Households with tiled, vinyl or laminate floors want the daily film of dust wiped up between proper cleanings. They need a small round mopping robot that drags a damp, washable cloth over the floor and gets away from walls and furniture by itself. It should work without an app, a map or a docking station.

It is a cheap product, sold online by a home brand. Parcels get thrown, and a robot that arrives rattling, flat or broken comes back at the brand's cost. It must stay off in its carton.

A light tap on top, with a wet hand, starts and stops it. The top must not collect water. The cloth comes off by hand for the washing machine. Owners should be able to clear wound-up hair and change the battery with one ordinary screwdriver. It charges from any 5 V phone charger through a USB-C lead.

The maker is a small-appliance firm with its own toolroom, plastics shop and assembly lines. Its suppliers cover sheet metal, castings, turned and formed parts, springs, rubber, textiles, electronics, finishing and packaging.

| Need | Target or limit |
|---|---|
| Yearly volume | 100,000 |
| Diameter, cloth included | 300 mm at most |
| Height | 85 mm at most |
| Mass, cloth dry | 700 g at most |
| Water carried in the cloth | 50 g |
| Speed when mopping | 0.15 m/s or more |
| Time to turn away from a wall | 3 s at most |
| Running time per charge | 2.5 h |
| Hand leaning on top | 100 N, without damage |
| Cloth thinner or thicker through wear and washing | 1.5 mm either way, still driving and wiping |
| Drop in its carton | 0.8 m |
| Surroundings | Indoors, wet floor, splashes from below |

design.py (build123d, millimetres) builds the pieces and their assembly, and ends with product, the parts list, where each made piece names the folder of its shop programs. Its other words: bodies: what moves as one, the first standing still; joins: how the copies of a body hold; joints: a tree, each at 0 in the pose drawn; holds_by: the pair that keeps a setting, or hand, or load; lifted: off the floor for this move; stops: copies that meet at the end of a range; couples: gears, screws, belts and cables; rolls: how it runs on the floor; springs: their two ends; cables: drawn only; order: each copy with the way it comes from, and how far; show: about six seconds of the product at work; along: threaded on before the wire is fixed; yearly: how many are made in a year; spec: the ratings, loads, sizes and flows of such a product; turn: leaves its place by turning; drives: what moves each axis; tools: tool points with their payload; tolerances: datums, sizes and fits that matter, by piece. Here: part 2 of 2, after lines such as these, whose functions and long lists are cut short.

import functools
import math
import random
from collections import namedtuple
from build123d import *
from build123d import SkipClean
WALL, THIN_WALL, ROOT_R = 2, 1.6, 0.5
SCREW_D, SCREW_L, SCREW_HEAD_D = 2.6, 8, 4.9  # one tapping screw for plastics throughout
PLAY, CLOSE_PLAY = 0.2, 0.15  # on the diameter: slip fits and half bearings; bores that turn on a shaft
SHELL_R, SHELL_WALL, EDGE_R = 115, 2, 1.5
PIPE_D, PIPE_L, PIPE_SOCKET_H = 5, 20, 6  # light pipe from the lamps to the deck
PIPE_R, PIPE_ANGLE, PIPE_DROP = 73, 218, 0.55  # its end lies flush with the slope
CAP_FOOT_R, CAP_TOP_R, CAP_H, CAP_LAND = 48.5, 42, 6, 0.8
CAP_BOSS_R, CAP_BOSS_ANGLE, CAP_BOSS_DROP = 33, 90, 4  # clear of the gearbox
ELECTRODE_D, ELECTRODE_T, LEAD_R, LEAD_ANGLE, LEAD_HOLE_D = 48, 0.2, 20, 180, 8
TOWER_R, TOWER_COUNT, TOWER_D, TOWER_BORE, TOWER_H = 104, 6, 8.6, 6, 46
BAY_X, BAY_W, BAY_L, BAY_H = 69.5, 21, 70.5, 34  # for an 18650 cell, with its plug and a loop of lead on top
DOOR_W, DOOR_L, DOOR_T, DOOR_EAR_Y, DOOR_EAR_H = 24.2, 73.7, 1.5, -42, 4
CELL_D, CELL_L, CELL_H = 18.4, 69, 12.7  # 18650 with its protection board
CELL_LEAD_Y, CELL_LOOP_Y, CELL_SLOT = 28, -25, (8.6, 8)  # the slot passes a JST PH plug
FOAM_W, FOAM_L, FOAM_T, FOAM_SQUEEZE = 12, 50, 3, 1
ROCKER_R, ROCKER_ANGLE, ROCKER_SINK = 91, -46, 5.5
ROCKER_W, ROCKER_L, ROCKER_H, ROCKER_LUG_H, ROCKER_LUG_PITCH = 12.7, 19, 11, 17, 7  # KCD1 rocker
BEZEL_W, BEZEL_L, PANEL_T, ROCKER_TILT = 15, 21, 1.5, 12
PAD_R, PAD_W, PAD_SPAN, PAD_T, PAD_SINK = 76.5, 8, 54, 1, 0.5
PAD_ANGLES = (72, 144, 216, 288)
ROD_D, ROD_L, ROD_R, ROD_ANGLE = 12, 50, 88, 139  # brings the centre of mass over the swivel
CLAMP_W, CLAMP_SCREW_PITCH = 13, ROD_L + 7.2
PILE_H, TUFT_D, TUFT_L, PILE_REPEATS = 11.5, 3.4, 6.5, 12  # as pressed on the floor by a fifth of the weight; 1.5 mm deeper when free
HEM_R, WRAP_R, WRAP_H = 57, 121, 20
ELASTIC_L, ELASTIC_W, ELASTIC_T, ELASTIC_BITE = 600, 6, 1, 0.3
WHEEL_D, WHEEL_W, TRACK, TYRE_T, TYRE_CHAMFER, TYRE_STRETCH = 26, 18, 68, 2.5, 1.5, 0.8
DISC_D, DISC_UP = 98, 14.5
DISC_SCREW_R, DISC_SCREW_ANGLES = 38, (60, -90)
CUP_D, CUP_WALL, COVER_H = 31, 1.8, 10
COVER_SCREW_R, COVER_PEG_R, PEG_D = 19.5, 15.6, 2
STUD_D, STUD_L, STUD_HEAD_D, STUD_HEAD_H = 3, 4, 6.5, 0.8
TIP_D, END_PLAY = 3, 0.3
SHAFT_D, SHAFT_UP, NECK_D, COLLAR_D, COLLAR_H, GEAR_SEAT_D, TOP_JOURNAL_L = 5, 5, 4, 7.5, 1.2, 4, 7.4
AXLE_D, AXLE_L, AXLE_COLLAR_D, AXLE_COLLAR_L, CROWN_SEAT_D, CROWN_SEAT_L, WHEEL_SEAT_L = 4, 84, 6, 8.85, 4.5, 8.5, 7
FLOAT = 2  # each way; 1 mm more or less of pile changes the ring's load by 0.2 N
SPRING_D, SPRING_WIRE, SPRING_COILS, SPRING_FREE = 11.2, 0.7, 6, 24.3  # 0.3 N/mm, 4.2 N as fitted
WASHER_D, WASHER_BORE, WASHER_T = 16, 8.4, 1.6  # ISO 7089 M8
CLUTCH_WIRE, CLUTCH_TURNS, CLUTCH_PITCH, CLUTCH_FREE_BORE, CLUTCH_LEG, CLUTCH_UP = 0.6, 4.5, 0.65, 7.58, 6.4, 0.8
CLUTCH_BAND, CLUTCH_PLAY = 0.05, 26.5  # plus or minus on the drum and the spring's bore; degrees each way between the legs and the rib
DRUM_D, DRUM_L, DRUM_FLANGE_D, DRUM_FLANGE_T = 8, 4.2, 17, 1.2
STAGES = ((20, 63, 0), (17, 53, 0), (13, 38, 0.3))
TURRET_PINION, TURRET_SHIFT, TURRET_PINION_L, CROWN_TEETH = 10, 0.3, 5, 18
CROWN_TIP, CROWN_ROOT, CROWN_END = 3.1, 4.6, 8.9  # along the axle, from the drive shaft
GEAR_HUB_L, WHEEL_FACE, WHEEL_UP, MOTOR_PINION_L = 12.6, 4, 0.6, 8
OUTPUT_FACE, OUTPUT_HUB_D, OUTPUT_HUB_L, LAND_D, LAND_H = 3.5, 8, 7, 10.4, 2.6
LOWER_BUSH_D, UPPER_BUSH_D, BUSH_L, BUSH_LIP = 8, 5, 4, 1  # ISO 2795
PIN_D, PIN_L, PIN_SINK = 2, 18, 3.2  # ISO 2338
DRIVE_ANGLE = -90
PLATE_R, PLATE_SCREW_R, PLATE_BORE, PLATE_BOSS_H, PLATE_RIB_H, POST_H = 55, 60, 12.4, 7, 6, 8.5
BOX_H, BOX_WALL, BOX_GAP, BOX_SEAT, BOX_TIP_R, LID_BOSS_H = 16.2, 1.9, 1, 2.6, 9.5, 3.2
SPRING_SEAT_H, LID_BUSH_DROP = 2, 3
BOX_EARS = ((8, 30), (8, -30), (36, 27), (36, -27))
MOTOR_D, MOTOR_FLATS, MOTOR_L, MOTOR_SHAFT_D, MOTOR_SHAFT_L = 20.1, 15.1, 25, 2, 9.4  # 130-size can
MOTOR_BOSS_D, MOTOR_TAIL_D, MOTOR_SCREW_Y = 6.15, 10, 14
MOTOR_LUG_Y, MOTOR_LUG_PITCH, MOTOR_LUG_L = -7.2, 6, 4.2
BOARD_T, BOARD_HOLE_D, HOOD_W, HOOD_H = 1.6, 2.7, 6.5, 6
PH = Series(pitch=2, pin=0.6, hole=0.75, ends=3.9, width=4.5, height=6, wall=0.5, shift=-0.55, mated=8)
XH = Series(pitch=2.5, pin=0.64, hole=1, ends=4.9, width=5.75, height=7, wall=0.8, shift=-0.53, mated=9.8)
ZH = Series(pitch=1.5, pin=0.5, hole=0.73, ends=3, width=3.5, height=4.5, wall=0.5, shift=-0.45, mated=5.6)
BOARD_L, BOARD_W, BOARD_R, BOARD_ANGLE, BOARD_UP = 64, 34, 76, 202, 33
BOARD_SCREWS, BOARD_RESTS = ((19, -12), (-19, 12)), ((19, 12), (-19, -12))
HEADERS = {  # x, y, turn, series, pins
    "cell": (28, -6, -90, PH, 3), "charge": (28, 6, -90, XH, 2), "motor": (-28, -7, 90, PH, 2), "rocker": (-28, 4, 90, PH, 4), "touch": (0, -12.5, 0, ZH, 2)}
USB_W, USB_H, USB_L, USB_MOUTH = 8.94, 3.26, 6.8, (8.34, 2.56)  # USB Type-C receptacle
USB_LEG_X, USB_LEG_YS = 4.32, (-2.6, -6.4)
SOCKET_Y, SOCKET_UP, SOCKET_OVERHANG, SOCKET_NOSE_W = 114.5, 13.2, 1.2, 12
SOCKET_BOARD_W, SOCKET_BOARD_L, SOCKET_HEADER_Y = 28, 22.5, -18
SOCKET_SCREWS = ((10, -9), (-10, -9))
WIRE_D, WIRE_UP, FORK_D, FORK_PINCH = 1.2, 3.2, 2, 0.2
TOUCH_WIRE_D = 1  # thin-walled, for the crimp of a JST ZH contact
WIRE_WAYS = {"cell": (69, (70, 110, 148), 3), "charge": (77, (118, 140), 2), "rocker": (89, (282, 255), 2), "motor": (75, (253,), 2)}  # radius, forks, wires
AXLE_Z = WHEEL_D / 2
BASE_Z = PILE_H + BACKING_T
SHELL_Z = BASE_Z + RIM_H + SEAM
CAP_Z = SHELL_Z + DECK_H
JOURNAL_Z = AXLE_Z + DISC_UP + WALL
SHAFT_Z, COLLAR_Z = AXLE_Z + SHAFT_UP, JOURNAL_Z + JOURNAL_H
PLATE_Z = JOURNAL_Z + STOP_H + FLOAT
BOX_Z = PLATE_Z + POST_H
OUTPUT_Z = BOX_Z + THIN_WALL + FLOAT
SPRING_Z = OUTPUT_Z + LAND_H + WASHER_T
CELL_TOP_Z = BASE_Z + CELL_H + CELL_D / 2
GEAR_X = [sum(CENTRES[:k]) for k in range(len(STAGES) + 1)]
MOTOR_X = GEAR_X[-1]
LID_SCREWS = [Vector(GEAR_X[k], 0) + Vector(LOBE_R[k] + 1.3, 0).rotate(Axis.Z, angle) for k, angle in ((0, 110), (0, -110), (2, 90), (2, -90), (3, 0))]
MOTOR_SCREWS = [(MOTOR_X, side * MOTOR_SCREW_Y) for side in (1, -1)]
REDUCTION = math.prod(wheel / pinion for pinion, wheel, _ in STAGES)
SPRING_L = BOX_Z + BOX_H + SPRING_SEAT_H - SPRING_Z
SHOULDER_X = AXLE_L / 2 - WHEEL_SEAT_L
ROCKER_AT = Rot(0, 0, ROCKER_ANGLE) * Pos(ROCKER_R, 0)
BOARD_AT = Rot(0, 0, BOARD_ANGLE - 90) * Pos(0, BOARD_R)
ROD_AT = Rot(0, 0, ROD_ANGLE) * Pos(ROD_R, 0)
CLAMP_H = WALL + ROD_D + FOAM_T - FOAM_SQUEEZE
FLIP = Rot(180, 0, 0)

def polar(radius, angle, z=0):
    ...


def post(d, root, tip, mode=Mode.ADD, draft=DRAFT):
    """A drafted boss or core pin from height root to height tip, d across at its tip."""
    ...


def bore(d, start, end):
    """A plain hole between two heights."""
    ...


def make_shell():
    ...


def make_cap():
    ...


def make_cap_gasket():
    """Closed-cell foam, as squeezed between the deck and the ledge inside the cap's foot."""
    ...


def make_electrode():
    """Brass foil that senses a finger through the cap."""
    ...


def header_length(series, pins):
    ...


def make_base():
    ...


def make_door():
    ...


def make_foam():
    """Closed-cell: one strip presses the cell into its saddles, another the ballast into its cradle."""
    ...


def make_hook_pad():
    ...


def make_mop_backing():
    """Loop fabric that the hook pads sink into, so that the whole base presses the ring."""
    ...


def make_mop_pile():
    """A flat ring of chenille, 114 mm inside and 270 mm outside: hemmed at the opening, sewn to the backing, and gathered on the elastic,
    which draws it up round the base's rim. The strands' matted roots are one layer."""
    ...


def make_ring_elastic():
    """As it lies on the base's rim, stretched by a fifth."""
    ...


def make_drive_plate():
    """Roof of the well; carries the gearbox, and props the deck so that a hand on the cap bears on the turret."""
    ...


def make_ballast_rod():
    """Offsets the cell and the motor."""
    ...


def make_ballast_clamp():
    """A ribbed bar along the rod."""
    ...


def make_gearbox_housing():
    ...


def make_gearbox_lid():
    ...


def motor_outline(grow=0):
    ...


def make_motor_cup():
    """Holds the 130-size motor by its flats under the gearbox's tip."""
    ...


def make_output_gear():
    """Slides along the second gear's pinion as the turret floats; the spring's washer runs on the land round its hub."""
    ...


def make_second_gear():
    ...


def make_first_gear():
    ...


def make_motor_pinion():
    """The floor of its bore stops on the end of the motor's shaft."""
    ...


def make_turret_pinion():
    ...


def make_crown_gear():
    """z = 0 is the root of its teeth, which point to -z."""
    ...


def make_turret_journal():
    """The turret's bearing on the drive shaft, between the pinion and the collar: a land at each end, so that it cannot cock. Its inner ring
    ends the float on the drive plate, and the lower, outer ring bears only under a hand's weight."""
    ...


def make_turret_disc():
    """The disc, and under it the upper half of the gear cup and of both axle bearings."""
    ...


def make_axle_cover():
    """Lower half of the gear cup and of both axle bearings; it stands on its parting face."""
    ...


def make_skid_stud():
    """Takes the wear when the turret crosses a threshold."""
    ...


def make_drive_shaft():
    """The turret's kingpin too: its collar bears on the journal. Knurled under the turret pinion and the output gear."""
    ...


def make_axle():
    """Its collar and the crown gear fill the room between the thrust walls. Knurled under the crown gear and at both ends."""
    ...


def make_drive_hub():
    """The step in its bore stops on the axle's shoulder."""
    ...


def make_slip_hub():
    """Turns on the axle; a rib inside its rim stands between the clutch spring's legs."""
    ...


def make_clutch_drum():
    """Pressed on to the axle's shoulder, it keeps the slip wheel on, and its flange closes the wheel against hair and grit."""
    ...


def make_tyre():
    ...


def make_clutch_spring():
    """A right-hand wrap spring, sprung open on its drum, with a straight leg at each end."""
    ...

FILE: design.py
def make_float_spring():
    with BuildPart() as spring:
        post(SPRING_D, 0, SPRING_L, draft=0)
        bore(SPRING_D - 2 * SPRING_WIRE, 0, SPRING_L)
    return spring.part


def header_pins(series, pins):
    return GridLocations(series.pitch, 0, pins, 1)


def control_board_outline():
    return [(x * BOARD_L / 2, y * BOARD_W / 2) for x, y in ((-1, -1), (1, -1), (1, 1), (-1, 1))]


def socket_board_outline():
    """The socket's mouth is the origin."""
    right = [(SOCKET_BOARD_W / 2, -SOCKET_BOARD_L), (SOCKET_BOARD_W / 2, -4.5), (SOCKET_NOSE_W / 2 + 1.5, -4.5), (SOCKET_NOSE_W / 2, -3), (SOCKET_NOSE_W / 2, -SOCKET_OVERHANG)]
    return right + [(-x, y) for x, y in reversed(right)]


def make_control_board():
    """Charger, touch sensor, controller and motor switch."""
    with BuildPart() as board:
        with BuildSketch():
            Polygon(*control_board_outline(), align=None)
            with Locations(*BOARD_SCREWS):
                Circle(BOARD_HOLE_D / 2, mode=Mode.SUBTRACT)
            for x, y, turn, series, pins in HEADERS.values():
                with Locations(Pos(x, y) * Rot(0, 0, turn)), header_pins(series, pins):
                    Circle(series.hole / 2, mode=Mode.SUBTRACT)
        extrude(amount=BOARD_T)
    return board.part


def make_socket_board():
    with BuildPart() as board:
        with BuildSketch():
            Polygon(*socket_board_outline(), align=None)
            with Locations(*SOCKET_SCREWS):
                Circle(BOARD_HOLE_D / 2, mode=Mode.SUBTRACT)
            with Locations((0, SOCKET_HEADER_Y)), header_pins(XH, 2):
                Circle(XH.hole / 2, mode=Mode.SUBTRACT)
            with Locations([(side * USB_LEG_X, y) for side in (1, -1) for y in USB_LEG_YS]):
                SlotOverall(1.2, 0.6, rotation=90, mode=Mode.SUBTRACT)
        extrude(amount=BOARD_T)
    return board.part


# Bought parts
UP = (Align.CENTER, Align.CENTER, Align.MIN)
DOWN = (Align.CENTER, Align.CENTER, Align.MAX)


def make_usb_socket():
    with BuildPart() as socket:
        with BuildSketch(Plane.XZ), Locations((0, USB_H / 2)):
            RectangleRounded(USB_W, USB_H, 1.3)
        extrude(amount=USB_L)
        with BuildSketch(Plane.XZ), Locations((0, USB_H / 2)):
            SlotOverall(*USB_MOUTH)
        extrude(amount=USB_L - 0.6, mode=Mode.SUBTRACT)
        with BuildSketch(Plane.XZ.offset(1.5)), Locations((0, USB_H / 2)):
            Rectangle(6.7, 0.7)
        extrude(amount=USB_L - 1.5)
        with Locations([(side * USB_LEG_X, y, USB_H / 2) for side in (1, -1) for y in USB_LEG_YS]):
            Box(0.25, 0.7, USB_H / 2 + 1, align=DOWN)
    return socket.part


def header(series, pins):
    length, wall = header_length(series, pins), series.wall
    with BuildPart() as socket:
        with Locations((0, series.shift)):
            Box(length, series.width, series.height, align=UP)
            with Locations((0, 0, 1.5)):
                Box(length - 2 * wall, series.width - 2 * wall, series.height, align=UP, mode=Mode.SUBTRACT)
                with Locations((0, (series.width - wall) / 2)):  # keyway
                    Box(1.2, 2 * wall, series.height, align=UP, mode=Mode.SUBTRACT)
        with header_pins(series, pins):
            post(series.pin, -3.4, series.height - 1, draft=0)
    return socket.part


def plug(series, pins):
    length, wall = header_length(series, pins), series.wall
    with BuildPart() as housing:
        with Locations((0, series.shift, 1.5)):
            Box(length - 2 * wall, series.width - 2 * wall, series.height - 1.5, align=UP)
            with Locations((0, series.width / 2 - wall + 0.15)):  # key
                Box(1, 0.6, series.height - 1.5, align=UP)
        with Locations((0, series.shift, series.mated)):
            Box(length, series.width, series.mated - series.height, align=DOWN)
        with header_pins(series, pins):
            bore(series.pin, 1.5, series.height - 0.5)
    return housing.part


def make_header():
    return header(PH, 2)


def make_charge_header():
    return header(XH, 2)


def make_rocker_header():
    return header(PH, 4)


def make_touch_header():
    return header(ZH, 2)


def make_cell_header():
    return header(PH, 3)


def make_cell_socket():
    """The socket end of an extension lead: a header with a hood over its solder joints."""
    with BuildPart() as socket:
        add(header(PH, 3))
        with Locations((0, PH.shift)):
            Box(header_length(PH, 3) + 2, HOOD_W, HOOD_H, align=DOWN)
    return socket.part


def make_plug():
    return plug(PH, 2)


def make_charge_plug():
    return plug(XH, 2)


def make_rocker_plug():
    return plug(PH, 4)


def make_touch_plug():
    return plug(ZH, 2)


def make_cell_plug():
    return plug(PH, 3)


def make_cell():
    with BuildPart() as cell:
        Cylinder(CELL_D / 2, CELL_L)
        fillet(cell.edges().filter_by(GeomType.CIRCLE), 0.8)
    return cell.part


def make_motor_can():
    with BuildPart() as can:
        extrude(motor_outline(), -MOTOR_L)
        post(MOTOR_BOSS_D, 0, THIN_WALL, draft=0)
        post(MOTOR_TAIL_D, -MOTOR_L, -MOTOR_L - 2, draft=0)
        with Locations((0, MOTOR_LUG_Y, -MOTOR_L)), GridLocations(MOTOR_LUG_PITCH, 0, 2, 1):
            Box(2, 0.4, MOTOR_LUG_L, align=DOWN)
        bore(13.6, -19, -2)
        bore(MOTOR_SHAFT_D + 0.06, -MOTOR_L - 1, THIN_WALL)
    return can.part


def make_motor_rotor():
    with BuildPart() as rotor:
        post(MOTOR_SHAFT_D, -MOTOR_L - 0.9, MOTOR_SHAFT_L, draft=0)
        chamfer(rotor.edges().group_by(Axis.Z)[-1], 0.2)
        post(13, -18.8, -2.2, draft=0)
    return rotor.part


def make_rocker_body():
    """The panel's face is z = 0; the body and the lugs lie above it."""
    with BuildPart() as body:
        Box(BEZEL_W, BEZEL_L, 2, align=DOWN)
        chamfer(body.edges().group_by(Axis.Z)[0], 0.6)
        Box(ROCKER_W, ROCKER_L, ROCKER_H, align=UP)
        with BuildSketch(Plane.YZ):  # spring catches
            Polygon((ROCKER_L / 2 - 1, PANEL_T), (ROCKER_L / 2 + 0.6, PANEL_T), (ROCKER_L / 2, 7), (ROCKER_L / 2 - 1, 7), align=None)
            mirror(about=Plane.YZ)
        extrude(amount=3, both=True)
        with Locations((0, 0, -2)):
            Box(10.2, 17, 8, align=UP, mode=Mode.SUBTRACT)
        Cylinder(1.05, ROCKER_W - 0.8, rotation=(0, 90, 0), mode=Mode.SUBTRACT)
        with GridLocations(0, ROCKER_LUG_PITCH, 1, 2), Locations((0, 0, ROCKER_LUG_H)):
            Box(4.8, 0.8, ROCKER_LUG_H - ROCKER_H, align=DOWN)
    return body.part


def make_rocker_paddle():
    with BuildPart() as paddle:
        with BuildSketch(Plane.YZ):
            Polygon((-7.6, -3.6), (0, -2.8), (7.6, -3.6), (7.6, 1), (-7.6, 1), align=None)
        extrude(amount=5, both=True)
        Cylinder(1, ROCKER_W - 1, rotation=(0, 90, 0))
    return paddle.part


def make_screw():
    with BuildPart() as screw:
        with BuildSketch(Plane.XZ) as profile:
            Polygon((0, -SCREW_L), (0.25, -SCREW_L), (SCREW_D / 2, 2.1 - SCREW_L), (SCREW_D / 2, 0), (SCREW_HEAD_D / 2, 0), (SCREW_HEAD_D / 2, 2.15), (0, 2.15), align=None)
            fillet(profile.vertices().group_by(Axis.Y)[-1].sort_by(Axis.X)[-1], 0.9)
        revolve(axis=Axis.Z)
        with Locations((0, 0, 2.15)), PolarLocations(0, 2, angular_range=180):
            Box(2.6, 0.6, 1.2, align=DOWN, mode=Mode.SUBTRACT)
    return screw.part


def bush(shaft_d, outside):
    with BuildPart() as sleeve:
        post(outside, 0, BUSH_L, draft=0)
        bore(shaft_d + 0.05, 0, BUSH_L)
        chamfer(sleeve.edges().filter_by(GeomType.CIRCLE), 0.2)
    return sleeve.part


def make_lower_bush():
    return bush(SHAFT_D, LOWER_BUSH_D)


def make_upper_bush():
    return bush(TIP_D, UPPER_BUSH_D)


def make_light_pipe():
    with BuildPart() as pipe:
        post(PIPE_D, 0, -PIPE_L, draft=0)
    return pipe.part


def make_washer():
    with BuildPart() as washer:
        post(WASHER_D, 0, WASHER_T, draft=0)
        bore(WASHER_BORE, 0, WASHER_T)
    return washer.part


def make_gear_pin():
    with BuildPart() as pin:
        post(PIN_D, 0, PIN_L, draft=0)
        chamfer(pin.edges().filter_by(GeomType.CIRCLE), 0.2)
    return pin.part


# Frames that groups of pieces stand in
ON_BASE = Pos(0, 0, BASE_Z)
ON_PLATE = Pos(0, 0, PLATE_Z) * Rot(0, 0, DRIVE_ANGLE)
ON_BOX = Pos(0, 0, BOX_Z) * Rot(0, 0, DRIVE_ANGLE)
ON_BOARD = ON_BASE * BOARD_AT * Pos(0, 0, BOARD_UP + BOARD_T)
ON_SOCKET_BOARD = ON_BASE * Pos(0, SOCKET_Y, SOCKET_UP + BOARD_T)
ON_PANEL = ON_BASE * ROCKER_AT * Pos(0, 0, ROCKER_SINK)
ON_AXLE = Pos(0, 0, AXLE_Z) * Rot(0, 90, 0)
UNDER_TURRET = Pos(0, 0, AXLE_Z) * FLIP
PLUG_AT = {name: ON_BOARD * Pos(x, y) * Rot(0, 0, turn) for name, (x, y, turn, *_) in HEADERS.items()}
PLUG_AT["socket"] = ON_SOCKET_BOARD * Pos(0, SOCKET_HEADER_Y)
PLUG_AT["bay"] = Pos(BAY_X, 0, CELL_TOP_Z + HOOD_W / 2 + PH.shift) * Rot(-90, 0, 0)
CHARGE_ENDS = ("charge", "socket")

if __name__ == "__main__":
    screw, tyre, pad, pin = make_screw(), make_tyre(), make_hook_pad(), make_gear_pin()
    charge_header, charge_plug, cell_plug, foam = make_charge_header(), make_charge_plug(), make_cell_plug(), make_foam()
    assembly = Compound(children=[
        ON_BASE * make_base(),  # Base-1
        Pos(0, 0, SHELL_Z) * make_shell(),  # Shell-1
        Pos(polar(PIPE_R, PIPE_ANGLE, CAP_Z - PIPE_DROP)) * make_light_pipe(),  # Light pipe-1
        Pos(0, 0, CAP_Z) * make_cap(),  # Cap-1
        Pos(0, 0, CAP_Z + CAP_H - WALL - ELECTRODE_T) * make_electrode(),  # Touch electrode-1
        Pos(0, 0, CAP_Z) * make_cap_gasket(),  # Cap gasket-1
        *[place * Pos(0, 0, CAP_Z - CAP_BOSS_DROP - THIN_WALL) * FLIP * screw for place in PolarLocations(CAP_BOSS_R, 3, CAP_BOSS_ANGLE)],  # Cap screw
        *[ON_BASE * place * Pos(0, 0, TOWER_H - THIN_WALL) * FLIP * screw for place in PolarLocations(TOWER_R, TOWER_COUNT)],  # Shell screw
        *[ON_BASE * Rot(0, 0, angle) * Pos(PAD_R, 0, PAD_SINK - PAD_T) * pad for angle in PAD_ANGLES],  # Hook pad
        Pos(0, 0, PILE_H) * make_mop_backing(),  # Mop backing-1
        make_mop_pile(),  # Mop pile-1
        Pos(0, 0, WRAP_H - ELASTIC_W) * make_ring_elastic(),  # Ring elastic-1
        ON_BASE * Pos(BAY_X, 0, CELL_H) * Rot(90, 0, 0) * make_cell(),  # Cell-1
        ON_BASE * Pos(BAY_X, 0) * make_door(),  # Battery door-1
        ON_BASE * Pos(BAY_X, 0, DOOR_T) * foam,  # Cell foam-1
        ON_BASE * Pos(BAY_X, DOOR_EAR_Y, DOOR_EAR_H - DOOR_T) * FLIP * screw,  # Door screw-1
        ON_PANEL * make_rocker_body(),  # Rocker switch-1
        ON_PANEL * Rot(ROCKER_TILT, 0, 0) * make_rocker_paddle(),  # Rocker paddle-1
        ON_BOARD * Pos(0, 0, -BOARD_T) * make_control_board(),  # Control board-1
        ON_SOCKET_BOARD * Pos(0, 0, -BOARD_T) * make_socket_board(),  # Socket board-1
        ON_SOCKET_BOARD * make_usb_socket(),  # USB socket-1
        *[ON_BOARD * Pos(spot) * screw for spot in BOARD_SCREWS],  # Board screw
        *[ON_SOCKET_BOARD * Pos(spot) * screw for spot in SOCKET_SCREWS],  # Board screw
        PLUG_AT["cell"] * make_cell_header(),  # Cell header-1
        PLUG_AT["bay"] * make_cell_socket(),  # Cell socket-1
        *[PLUG_AT[name] * cell_plug for name in ("cell", "bay")],  # Cell plug
        PLUG_AT["motor"] * make_header(),  # Header-1
        PLUG_AT["motor"] * make_plug(),  # Plug-1
        PLUG_AT["rocker"] * make_rocker_header(),  # Rocker header-1
        PLUG_AT["rocker"] * make_rocker_plug(),  # Rocker plug-1
        *[PLUG_AT[name] * charge_header for name in CHARGE_ENDS],  # Charge header
        *[PLUG_AT[name] * charge_plug for name in CHARGE_ENDS],  # Charge plug
        PLUG_AT["touch"] * make_touch_header(),  # Touch header-1
        PLUG_AT["touch"] * make_touch_plug(),  # Touch plug-1
        ON_PLATE * make_drive_plate(),  # Drive plate-1
        *[ON_PLATE * place * Pos(0, 0, WALL) * screw for place in PolarLocations(PLATE_SCREW_R, 4, 45)],  # Plate screw
        ON_BASE * ROD_AT * Pos(0, 0, WALL + ROD_D / 2) * Rot(90, 0, 0) * make_ballast_rod(),  # Ballast rod-1
        ON_BASE * ROD_AT * Pos(0, 0, CLAMP_H) * make_ballast_clamp(),  # Ballast clamp-1
        ON_BASE * ROD_AT * Pos(0, 0, CLAMP_H - FOAM_T) * foam,  # Ballast foam-1
        *[ON_BASE * ROD_AT * Pos(0, side * CLAMP_SCREW_PITCH / 2, CLAMP_H + WALL) * screw for side in (1, -1)],  # Clamp screw
        ON_BOX * make_gearbox_housing(),  # Gearbox housing-1
        *[ON_BOX * Pos(x, y, THIN_WALL) * screw for x, y in BOX_EARS],  # Gearbox screw
        ON_BOX * Pos(0, 0, THIN_WALL - BUSH_L) * make_lower_bush(),  # Lower bush-1
        ON_BOX * Pos(0, 0, BOX_H - LID_BUSH_DROP) * make_upper_bush(),  # Upper bush-1
        ON_BOX * Pos(0, 0, BOX_H) * make_gearbox_lid(),  # Gearbox lid-1
        *[ON_BOX * Pos(spot.X, spot.Y, BOX_H + THIN_WALL) * screw for spot in LID_SCREWS],  # Lid screw
        ON_BOX * Pos(MOTOR_X, 0) * make_motor_can(),  # Motor can-1
        ON_BOX * Pos(MOTOR_X, 0) * make_motor_rotor(),  # Motor rotor-1
        ON_BOX * Pos(MOTOR_X, 0) * FLIP * make_motor_cup(),  # Motor cup-1
        *[ON_BOX * Pos(x, y, THIN_WALL) * screw for x, y in MOTOR_SCREWS],  # Motor screw
        ON_BOX * Pos(MOTOR_X, 0, BOX_SEAT - PLAY) * make_motor_pinion(),  # Motor pinion-1
        *[ON_BOX * Pos(x, 0, BOX_SEAT - PIN_SINK) * pin for x in GEAR_X[1:-1]],  # Gear pin
        ON_BOX * Pos(GEAR_X[2], 0, BOX_SEAT) * make_first_gear(),  # First gear-1
        ON_BOX * Pos(GEAR_X[1], 0, BOX_SEAT + GEAR_HUB_L) * FLIP * make_second_gear(),  # Second gear-1
        Pos(0, 0, OUTPUT_Z) * Rot(0, 0, DRIVE_ANGLE) * make_output_gear(),  # Output gear-1
        Pos(0, 0, OUTPUT_Z + LAND_H) * make_washer(),  # Thrust washer-1
        Pos(0, 0, SPRING_Z) * make_float_spring(),  # Float spring-1
        Pos(0, 0, SHAFT_Z) * make_drive_shaft(),  # Drive shaft-1
        Pos(0, 0, SHAFT_Z + TURRET_PINION_L) * Rot(0, 180, 0) * make_turret_pinion(),  # Turret pinion-1
        Pos(0, 0, AXLE_Z) * make_turret_disc(),  # Turret disc-1
        Pos(0, 0, JOURNAL_Z) * make_turret_journal(),  # Turret journal-1
        *[Pos(polar(DISC_SCREW_R, angle, AXLE_Z + DISC_UP)) * FLIP * screw for angle in DISC_SCREW_ANGLES],  # Disc screw
        UNDER_TURRET * make_axle_cover(),  # Axle cover-1
        *[UNDER_TURRET * Pos(0, side * COVER_SCREW_R, WALL) * screw for side in (1, -1)],  # Cover screw
        Pos(0, 0, AXLE_Z - COVER_H - STUD_HEAD_H) * make_skid_stud(),  # Skid stud-1
        ON_AXLE * Pos(0, 0, -AXLE_L / 2) * make_axle(),  # Axle-1
        ON_AXLE * Pos(0, 0, CROWN_ROOT) * make_crown_gear(),  # Crown gear-1
        ON_AXLE * Pos(0, 0, TRACK / 2) * make_drive_hub(),  # Drive hub-1
        ON_AXLE * FLIP * Pos(0, 0, TRACK / 2) * make_slip_hub(),  # Slip hub-1
        *[ON_AXLE * Pos(0, 0, side * TRACK / 2) * tyre for side in (1, -1)],  # Tyre
        ON_AXLE * FLIP * Pos(0, 0, SHOULDER_X) * make_clutch_drum(),  # Clutch drum-1
        ON_AXLE * FLIP * Pos(0, 0, SHOULDER_X + CLUTCH_UP) * Rot(0, 0, -CLUTCH_PLAY) * make_clutch_spring(),  # Clutch spring-1
    ])


def copies(name, count):
    return [f"{name}-{k + 1}" for k in range(count)]


def station(at, heading, climb=0, pitch=WIRE_D):
    """A place that a flat bundle of wires passes: where, which way in plan, how steeply, how far apart."""
    return Vector(at), polar(math.cos(math.radians(climb)), heading, math.sin(math.radians(climb))), polar(pitch, heading + 90)


def bundle(colours, *stations, d=WIRE_D):
    spread = [k - (len(colours) - 1) / 2 for k in range(len(colours))]
    return [{"d": d, "finish": f"{colour} plastic", "through": [["frame", list(at + across * step), list(way)] for at, way, across in stations]} for colour, step in zip(colours, spread)]

def arch(start, heading, span, pitch=PH.pitch):
    """Up from start, over, and down again span further on."""
    return [station(start, heading, 90, pitch), station(start + polar(span / 2, heading, span / 2), heading, 0, pitch), station(start + polar(span, heading), heading, -90, pitch)]


def floor_run(name, turn):
    """Along the base's floor through a bundle's forks; turn is +1 for anticlockwise."""
    radius, angles, _ = WIRE_WAYS[name]
    return [station(polar(radius, angle, BASE_Z + WIRE_UP), angle + 90 * turn) for angle in angles]


def into_plug(name, floor_heading, span=12):
    """From the floor up past the board's end, and down into a plug."""
    _, _, turn, series, pins = HEADERS[name]
    heading, pitch = BOARD_ANGLE - 180 + turn, series.pitch * (pins - 1) / (WIRE_WAYS[name][2] - 1)
    start = PLUG_AT[name].position + Vector(0, 0, series.mated) - polar(span, heading)
    foot = Vector(start.X, start.Y, BASE_Z + WIRE_UP)
    return [station(foot - polar(10, floor_heading), floor_heading), station(foot + Vector(0, 0, 10), floor_heading, 90), *arch(start, heading, span, pitch)]


def onto_floor(over, heading):
    """From the foot of an arch down to the floor."""
    foot = Vector(over[-1][0].X, over[-1][0].Y, BASE_Z + WIRE_UP)
    return [*over, station(foot + Vector(0, 0, 7), heading, -90), station(foot + polar(7, heading), heading)]


def bay_loop():
    """From the socket on the cell to the far end of the bay, back under its roof, and up through the slot."""
    low, high = PLUG_AT["bay"].position.Z, BASE_Z + BAY_H - WIRE_D
    r = (high - low) / 2
    places = ((-HOOD_H, low, 180), (CELL_LOOP_Y, low, 180), (CELL_LOOP_Y - r, low + r, 90), (CELL_LOOP_Y, high, 0), (CELL_LEAD_Y - r, high, 0), (CELL_LEAD_Y, high + r, 90))
    return [station((BAY_X, y, z), 90, climb, PH.pitch) for y, z, climb in places]


def moulded(folder, material, finish):
    return {"folder": folder, "material": material, "finish": finish}


def put(*names, way=(0, 0, 1), travel=30):
    return {"put": list(names), "from": list(way), "travel": travel}


BLACK, WHITE, IVORY, BLUE = "#1c1c1e plastic", "#f2f2ee plastic", "#e6dcc0 plastic", "#1546b4 fabric"
BELOW, PLUS_X, MINUS_X = (0, 0, -1), (1, 0, 0), (-1, 0, 0)
SCREW = {"bought": f"TAPPING {SCREW_D}x{SCREW_L}"}
MOTOR = "brushed DC motor, 130 size, 3.7 V 2 W, 7500 rpm, with knurled shaft and suppression capacitor"
ROCKER = "sealed rocker switch, IP65, KCD1 size, 21 x 15, 6 A"
MOTOR_RPM, MOTOR_RATED, MOTOR_STALL, GEAR_EFFICIENCY = 7500, 0.0008, 0.0035, 0.75  # N m
GEAR_AXES = [list((ON_BOX * Pos(x, 0, BOX_SEAT)).position) for x in GEAR_X]
BOARD_HEADERS = ("Cell header-1", "Charge header-1", "Header-1", "Rocker header-1", "Touch header-1")
CELL_WIRES = ("red", "black", "white")
TOUCH_LOOP = ((25, 180, 180), (36, 178, 160), (62, 136, 110), (82, 146, 225), (55, 172, 310))  # radius, angle, heading
TOUCH_LEAD_Z = CAP_Z - SHELL_WALL - 2.2

product = {
    "name": "Round floor-mopping robot with bump-and-go drive",
    "yearly": 100000,
    "pieces": {
        "Base": moulded("base", "ABS", BLACK),
        "Shell": moulded("shell", "ABS", "#d9500f plastic"),
        "Cap": moulded("cap", "ABS", "#121212 plastic"),
        "Battery door": moulded("door", "ABS", BLACK),
        "Drive plate": moulded("drive_plate", "ABS", BLACK),
        "Ballast clamp": moulded("ballast_clamp", "ABS", BLACK),
        "Gearbox housing": moulded("gearbox_housing", "ABS", BLACK),
        "Gearbox lid": moulded("gearbox_lid", "ABS", BLACK),
        "Motor cup": moulded("motor_cup", "ABS", BLACK),
        "Motor pinion": moulded("motor_pinion", "PA6", IVORY),
        "First gear": moulded("first_gear", "acetal (POM)", WHITE),
        "Second gear": moulded("second_gear", "PA6", IVORY),
        "Output gear": moulded("output_gear", "acetal (POM)", WHITE),
        "Turret pinion": moulded("turret_pinion", "PA6", IVORY),
        "Crown gear": moulded("crown_gear", "acetal (POM)", WHITE),
        "Turret journal": moulded("turret_journal", "acetal (POM)", WHITE),
        "Turret disc": moulded("turret_disc", "ABS", BLACK),
        "Axle cover": moulded("axle_cover", "ABS", "#2c2c2e plastic"),
        "Drive hub": moulded("drive_hub", "acetal (POM)", BLACK),
        "Slip hub": moulded("slip_hub", "acetal (POM)", BLACK),
        "Clutch drum": moulded("clutch_drum", "acetal (POM)", BLACK),
        "Tyre": moulded("tyre", "rubber NR", "#303032 rubber"),
        **{name: {"folder": name.lower().replace(" ", "_"), "material": "stainless steel 304", "finish": "stainless steel"} for name in ("Axle", "Drive shaft", "Skid stud", "Float spring")},
        "Clutch spring": {"folder": "clutch_spring", "material": "stainless spring steel 301", "finish": "stainless steel"},
        "Ballast rod": {"folder": "ballast_rod", "material": "mild steel S235", "finish": "zinc steel"},
        "Touch electrode": {"folder": "electrode", "material": "brass C260", "finish": "brass"},
        **{name: {"folder": "foam", "material": "foam", "finish": "dark grey foam"} for name in ("Cell foam", "Ballast foam")},
        "Cap gasket": {"folder": "cap_gasket", "material": "foam", "finish": "dark grey foam"},
        "Hook pad": {"folder": "hook_pad", "material": "fabric", "finish": "black fabric"},
        "Mop backing": {"folder": "mop_backing", "material": "fabric", "finish": BLUE},
        "Control board": {"folder": "control_board", "material": "FR4", "finish": "green"},
        "Socket board": {"folder": "socket_board", "material": "FR4", "finish": "green"},
        "Mop pile": {"bought": "microfibre chenille cloth, 80/20 polyester and polyamide, 3 mm strands, 13 mm deep", "material": "fabric", "finish": BLUE, "grams": 35},
        "Ring elastic": {"bought": f"braided elastic, {ELASTIC_W} mm wide, {ELASTIC_L} mm long", "material": "fabric", "finish": BLUE, "grams": 2},
        "Light pipe": {"bought": f"round light pipe, {PIPE_D} x {PIPE_L}", "material": "acrylic", "finish": "clear", "grams": 0.5},
        "Cell": {"bought": "lithium-ion cell 18650, 3.7 V 1.5 Ah, with protection board, thermistor and leads", "finish": "#3f7fd0 plastic", "grams": 40},
        "Motor can": {"bought": MOTOR, "material": "steel", "finish": "zinc steel", "grams": 12},
        "Motor rotor": {"bought": MOTOR, "material": "steel", "finish": "steel", "grams": 5},
        "Rocker switch": {"bought": ROCKER, "material": "PA6", "finish": BLACK, "grams": 3},
        "Rocker paddle": {"bought": ROCKER, "material": "PA6", "finish": "#d8202a plastic", "grams": 0.7},
        "USB socket": {"bought": "USB-C receptacle GCT USB4125, 6 pins, 5 V 3 A", "material": "stainless steel 304", "finish": "stainless steel", "grams": 0.6},
        "Header": {"bought": "JST B2B-PH-K header, 2 pins, 2 A", "material": "PA6", "finish": WHITE, "grams": 0.15},
        "Plug": {"bought": "JST PHR-2 plug with crimp contacts, 2 A", "material": "PA6", "finish": WHITE, "grams": 0.15},
        "Rocker header": {"bought": "JST B4B-PH-K header, 4 pins, 2 A", "material": "PA6", "finish": WHITE, "grams": 0.25},
        "Rocker plug": {"bought": "JST PHR-4 plug with two crimp contacts, 2 A", "material": "PA6", "finish": WHITE, "grams": 0.2},
        "Charge header": {"bought": "JST B2B-XH-A header, 2 pins, 3 A", "material": "PA6", "finish": WHITE, "grams": 0.25},
        "Charge plug": {"bought": "JST XHP-2 plug with crimp contacts, 3 A", "material": "PA6", "finish": WHITE, "grams": 0.25},
        "Touch header": {"bought": "JST B2B-ZR-3.4 header, ZH series, 2 pins, 1 A", "material": "PA6", "finish": WHITE, "grams": 0.1},
        "Touch plug": {"bought": "JST ZHR-2 plug with crimp contact, 1 A", "material": "PA6", "finish": WHITE, "grams": 0.1},
        "Cell header": {"bought": "JST B3B-PH-K header, 3 pins, 2 A", "material": "PA6", "finish": WHITE, "grams": 0.2},
        "Cell socket": {"bought": "JST PH extension lead, 3 pins, 2 A: its socket end", "material": "PA6", "finish": WHITE, "grams": 0.6},
        "Cell plug": {"bought": "JST PHR-3 plug with crimp contacts, 2 A", "material": "PA6", "finish": WHITE, "grams": 0.2},
        "Gear pin": {"bought": f"ISO2338 {PIN_D}x{PIN_L}"},
        "Lower bush": {"bought": f"oil-filled bush, ISO 2795, {SHAFT_D} x {LOWER_BUSH_D} x {BUSH_L}", "material": "sintered bronze", "finish": "bronze", "grams": 0.8},
        "Upper bush": {"bought": f"oil-filled bush, ISO 2795, {TIP_D} x {UPPER_BUSH_D} x {BUSH_L}", "material": "sintered bronze", "finish": "bronze", "grams": 0.3},
        "Thrust washer": {"bought": "ISO7089 M8"},
        **{f"{place} screw": SCREW for place in ("Cap", "Shell", "Door", "Board", "Plate", "Clamp", "Gearbox", "Lid", "Motor", "Disc", "Cover")},
    },
    "bodies": {
        "frame": ["Base-1"],
        "turret": ["Turret disc-1", "Turret journal-1", "Axle cover-1", "Skid stud-1", *copies("Disc screw", 2), *copies("Cover screw", 2)],
        "axle": ["Axle-1", "Crown gear-1", "Drive hub-1", "Tyre-1", "Clutch drum-1"],
        "slip wheel": ["Slip hub-1", "Tyre-2", "Clutch spring-1"],
        "drive shaft": ["Drive shaft-1", "Turret pinion-1", "Output gear-1", "Thrust washer-1"],
        "second gear": ["Second gear-1"],
        "first gear": ["First gear-1"],
        "rotor": ["Motor rotor-1", "Motor pinion-1"],
        "paddle": ["Rocker paddle-1"],
    },
    "joins": [
        ["Touch electrode-1", "Cap-1", "glue"],
        ["Cap gasket-1", "Cap-1", "glue"],
        ["Light pipe-1", "Shell-1", "glue"],
        ["Cell foam-1", "Battery door-1", "glue"],
        ["Ballast foam-1", "Ballast clamp-1", "glue"],
        *[[pad, "Base-1", "glue"] for pad in copies("Hook pad", len(PAD_ANGLES))],
        ["Mop pile-1", "Mop backing-1", "sew"],
        ["Ring elastic-1", "Mop pile-1", "sew"],
        *[["Mop backing-1", pad, "glue"] for pad in copies("Hook pad", len(PAD_ANGLES))],
        ["Rocker switch-1", "Base-1", "snap"],
        ["USB socket-1", "Socket board-1", "solder"],
        *[[name, "Control board-1", "solder"] for name in BOARD_HEADERS],
        ["Charge header-2", "Socket board-1", "solder"],
        ["Cell socket-1", "Cell-1", "rests"],  # it comes out with the cell, on 90 mm of lead, and is unplugged in the open
        # Plugs are held by their contacts and a friction catch, and pull out by hand
        ["Cell plug-1", "Cell header-1", "press"],
        ["Cell plug-2", "Cell socket-1", "press"],
        ["Plug-1", "Header-1", "press"],
        ["Rocker plug-1", "Rocker header-1", "press"],
        *[[f"Charge plug-{k}", f"Charge header-{k}", "press"] for k in (1, 2)],
        ["Touch plug-1", "Touch header-1", "press"],
        *[[name, "Gearbox housing-1", "press"] for name in copies("Gear pin", 2)],  # only a push fit: the lid shuts them in
        ["Lower bush-1", "Gearbox housing-1", "press"],
        ["Upper bush-1", "Gearbox lid-1", "press"],
        # Straight knurls hold these seven, and each is pressed home to a shoulder; the knurls are drawn plain
        ["Skid stud-1", "Axle cover-1", "press"],
        ["Motor pinion-1", "Motor rotor-1", "press"],
        ["Output gear-1", "Drive shaft-1", "press"],
        ["Turret pinion-1", "Drive shaft-1", "press"],
        ["Crown gear-1", "Axle-1", "press"],
        ["Drive hub-1", "Axle-1", "press"],
        ["Clutch drum-1", "Axle-1", "press"],
        # The tyres are stretched over a bead on their rims
        ["Tyre-1", "Drive hub-1", "press"],
        ["Tyre-2", "Slip hub-1", "press"],
    ],
    # The turret swivels on the drive shaft, and is a differential: the angle between the two turns the wheels. It holds its course, by the
    # grip of both tyres, while the swivel runs back as fast as the shaft turns
    "joints": [
        {"name": "drive shaft", "type": "turn-slide", "on": "frame", "moves": "drive shaft", "at": GEAR_AXES[0], "axis": [0, 0, 1], "range": {"slide": [-FLOAT, FLOAT]}, "lifted": True},
        *[{"name": name, "type": "hinge", "on": "frame", "moves": name, "at": at, "axis": [0, 0, 1]} for name, at in zip(("second gear", "first gear", "rotor"), GEAR_AXES[1:])],
        {"name": "swivel", "type": "hinge", "on": "drive shaft", "moves": "turret", "at": [0, 0, JOURNAL_Z], "axis": [0, 0, 1]},
        {"name": "wheel axle", "type": "hinge", "on": "turret", "moves": "axle", "at": [TRACK / 2, 0, AXLE_Z], "axis": [1, 0, 0]},
        {"name": "slip clutch", "type": "hinge", "on": "axle", "moves": "slip wheel", "at": [-TRACK / 2, 0, AXLE_Z], "axis": [1, 0, 0], "holds_by": ["Clutch spring-1", "Clutch drum-1"]},
        {"name": "rocker", "type": "hinge", "on": "frame", "moves": "paddle", "at": list(ON_PANEL.position), "axis": list(polar(1, ROCKER_ANGLE)), "range": [-2 * ROCKER_TILT, 0], "holds_by": ["Rocker paddle-1", "Rocker switch-1"]},
    ],
    "stops": [
        {"joint": "drive shaft.slide", "at": FLOAT, "between": ["Turret journal-1", "Drive plate-1"]},
        {"joint": "drive shaft.slide", "at": -FLOAT, "between": ["Output gear-1", "Lower bush-1"]},
    ],
    "couples": [
        {"follows": "wheel axle", "drive": "swivel", "ratio": TURRET_PINION / CROWN_TEETH, "between": ["Crown gear-1", "Turret pinion-1"]},
        {"follows": "second gear", "drive": "drive shaft.turn", "ratio": -STAGES[0][1] / STAGES[0][0], "between": ["Second gear-1", "Output gear-1"]},
        {"follows": "first gear", "drive": "second gear", "ratio": -STAGES[1][1] / STAGES[1][0], "between": ["First gear-1", "Second gear-1"]},
        {"follows": "rotor", "drive": "first gear", "ratio": -STAGES[2][1] / STAGES[2][0], "between": ["Motor pinion-1", "First gear-1"]},
    ],
    "drives": [
        {"joint": "drive shaft.turn", "by": ["Motor can-1", "Motor rotor-1"], "rated": round(MOTOR_RATED * REDUCTION * GEAR_EFFICIENCY, 3), "peak": round(MOTOR_STALL * REDUCTION * GEAR_EFFICIENCY, 3), "speed": round(6 * MOTOR_RPM / REDUCTION), "brake": False},
    ],
    "rolls": {"along": [0, -1, 0], "wheels": [["wheel axle", "Tyre-1"], ["wheel axle", "Tyre-2"]], "driven_by": "wheel axle"},  # the axle turns Tyre-2 through the slip clutch
    "springs": [{"copy": "Float spring-1", "from": ["drive shaft", [0, 0, SPRING_Z]], "to": ["frame", [0, 0, SPRING_Z + SPRING_L]]}],
    "tools": [{"on": "Mop backing-1", "at": [0, -PAD_R, PILE_H], "payload_kg": 0.05}],  # the water in the ring
    # VBUS, 5 V 0.5 A: USB-C socket, socket board, charge pair, TP4056 charger on the control board
    # VBAT, 3.7 V, 2 A at most: protected cell, its leads (plus, minus, thermistor), plug and socket on the cell, extension lead, control board
    # VSW, 3.7 V: VBAT through the rocker, which is the stop switch, by the rocker pair; feeds the controller, the motor and the regulator
    # V33, 3.3 V, under 1 mA: MCP1700 regulator on the control board; feeds the touch chip
    # Motor, 0.5 A running and 1.5 A stalled: AO3400A low-side switch with flyback diode and stall shunt, motor pair
    # Touch electrode: AT42QT1010 input, touch lead. All wires are 26 AWG, and none crosses the swivel
    "cables": [
        *bundle(CELL_WIRES, station((BAY_X, CELL_L / 2 - 3, CELL_TOP_Z - 0.3), 90, 160, PH.pitch), station((PLUG_AT["bay"] * Pos(0, 0, PH.mated)).position, 90, 180, PH.pitch)),
        *bundle(CELL_WIRES, *bay_loop(), *onto_floor(arch(Vector(BAY_X, CELL_LEAD_Y, BASE_Z + BAY_H + 6), 90, 16), 145), *floor_run("cell", 1), *into_plug("cell", 245)),
        *bundle(("red", "black"), *onto_floor(arch(PLUG_AT["socket"].position + Vector(0, 0, XH.mated), 270, 13, XH.pitch), 190), *floor_run("charge", 1), *into_plug("charge", 255)),
        *bundle(("white", "white"), *onto_floor(arch((ON_PANEL * Pos(0, 0, ROCKER_LUG_H)).position, ROCKER_ANGLE + 180, 16, ROCKER_LUG_PITCH), 225), *floor_run("rocker", -1), *into_plug("rocker", 145)),
        *bundle(("red", "black"), station((ON_BOX * Pos(MOTOR_X, MOTOR_LUG_Y, 1 - MOTOR_L - MOTOR_LUG_L)).position, 180, 0, MOTOR_LUG_PITCH), *floor_run("motor", -1), *into_plug("motor", 160)),
        *bundle(  # with a loop, so that the shell can be laid aside while it is plugged in
            ("yellow",), station(polar(LEAD_R, LEAD_ANGLE, CAP_Z + CAP_H - WALL - ELECTRODE_T), LEAD_ANGLE, -90),
            *[station(polar(radius, angle, TOUCH_LEAD_Z), heading) for radius, angle, heading in TOUCH_LOOP],
            station((PLUG_AT["touch"] * Pos(-ZH.pitch / 2, -9, ZH.mated + 11)).position, BOARD_ANGLE + 45), station((PLUG_AT["touch"] * Pos(-ZH.pitch / 2, 0, ZH.mated)).position, BOARD_ANGLE, -90), d=TOUCH_WIRE_D),
    ],
    "order": [
        put("Base-1"),
        put("Rocker switch-1", "Rocker paddle-1", way=BELOW),
        {"group": "drive", "steps": [
            put("Drive plate-1"),
            {"group": "gearbox", "steps": [
                put("Gearbox housing-1"),
                put("Lower bush-1", *copies("Gear pin", 2)),
                put("Motor can-1", "Motor rotor-1", way=BELOW),
                put("Motor cup-1", way=BELOW, travel=35),
                put(*copies("Motor screw", 2)),
                put("Motor pinion-1"),
            ]},
            put("@gearbox", travel=65),
            put(*copies("Gearbox screw", 4)),
            {"group": "turret", "steps": [
                put("Drive shaft-1"),
                put("Turret journal-1", way=BELOW),
                put("Turret pinion-1", way=BELOW),
                put("Turret disc-1", way=BELOW),
                put(*copies("Disc screw", 2), way=BELOW),
            ]},
            put("@turret", way=BELOW, travel=55),
            put("Output gear-1"),  # against an anvil under the shaft's lower end
            put("Thrust washer-1"),
            put("First gear-1"),
            put("Second gear-1"),  # gears, washer and journal are greased
            put("Float spring-1"),
            {"group": "lid", "steps": [put("Gearbox lid-1"), put("Upper bush-1", way=BELOW)]},
            put("@lid"),
            put(*copies("Lid screw", 5)),
            {"group": "wheel set", "steps": [
                put("Axle-1"),
                put("Crown gear-1", way=PLUS_X, travel=50),
                {"group": "drive wheel", "steps": [put("Drive hub-1"), put("Tyre-1", way=PLUS_X)]},
                put("@drive wheel", way=PLUS_X),
                {"group": "slip wheel", "steps": [put("Slip hub-1"), put("Tyre-2", way=MINUS_X)]},
                put("@slip wheel", way=MINUS_X),
                {"group": "clutch", "steps": [put("Clutch drum-1"), put("Clutch spring-1", way=PLUS_X)]},  # twisted on, the way that opens it
                put("@clutch", way=MINUS_X),  # with a leg on each side of the wheel's rib
            ]},
            put("@wheel set", way=BELOW),
            {"group": "cover", "steps": [put("Axle cover-1"), put("Skid stud-1", way=BELOW)]},
            put("@cover", way=BELOW),
            put(*copies("Cover screw", 2), way=BELOW),
        ]},
        put("@drive", travel=65),
        put(*copies("Plate screw", 4)),
        put("Ballast rod-1"),
        {"group": "clamp", "steps": [put("Ballast clamp-1"), put("Ballast foam-1", way=BELOW)]},
        put("@clamp"),
        put(*copies("Clamp screw", 2)),
        {"group": "controls", "steps": [put("Control board-1"), put(*BOARD_HEADERS)]},
        put("@controls"),
        {"group": "charging port", "steps": [put("Socket board-1"), put("USB socket-1", "Charge header-2")]},
        put("@charging port"),
        put(*copies("Board screw", 4)),
        put("Plug-1", "Rocker plug-1", *copies("Charge plug", 2), "Touch plug-1", "Cell plug-1"),  # the touch lead's plug goes in with the shell lying beside the base
        {"group": "top", "steps": [
            put("Shell-1"),
            put("Light pipe-1", way=BELOW),
            {"group": "cap", "steps": [put("Cap-1"), put("Touch electrode-1", "Cap gasket-1", way=BELOW)]},
            put("@cap"),
            put(*copies("Cap screw", 3), way=BELOW),
        ]},
        put("@top", travel=55),
        put(*copies("Shell screw", TOWER_COUNT), way=BELOW, travel=60),
        {"group": "battery", "steps": [put("Cell socket-1"), put("Cell plug-2", way=(0, 1, 0)), put("Cell-1", way=BELOW)]},
        put("@battery", way=BELOW, travel=45),
        {"group": "door", "steps": [put("Battery door-1"), put("Cell foam-1")]},
        {**put("@door", way=(0, -1, -0.25), travel=20), "turn": {"at": [BAY_X, DOOR_L / 2, BASE_Z + WALL], "axis": [1, 0, 0], "angle": 10}},
        put("Door screw-1", way=BELOW),
        put(*copies("Hook pad", len(PAD_ANGLES)), way=BELOW),
        {"group": "ring", "steps": [put("Mop pile-1"), put("Mop backing-1"), put("Ring elastic-1")]},
        put("@ring", way=BELOW),
    ],
    "show": [
        {"move": {"drive shaft.turn": -2880, "swivel": 2880}, "seconds": 2.2, "steady": True},  # mopping
        {"move": {"drive shaft.turn": -3240, "slip clutch": round(-360 * TRACK / AXLE_Z)}, "seconds": 1.6, "steady": True},  # blocked
        {"move": {"drive shaft.turn": -6120, "swivel": 5760}, "seconds": 2.2, "steady": True},  # free again
    ],
    "tolerances": {"Clutch drum": {"features": [{"at": [DRUM_D / 2, 0, DRUM_L / 2], "size": [-CLUTCH_BAND, CLUTCH_BAND]}]}},  # it sets the slip torque
    "spec": {"grams": 600, "size": [260, 260, 78], "volts": 3.7, "watts": 2, "run_hours": 2.5, "loads": [{"on": "Cap-1", "newtons": 100, "way": list(BELOW)}]},  # a hand leaning on the cap
}
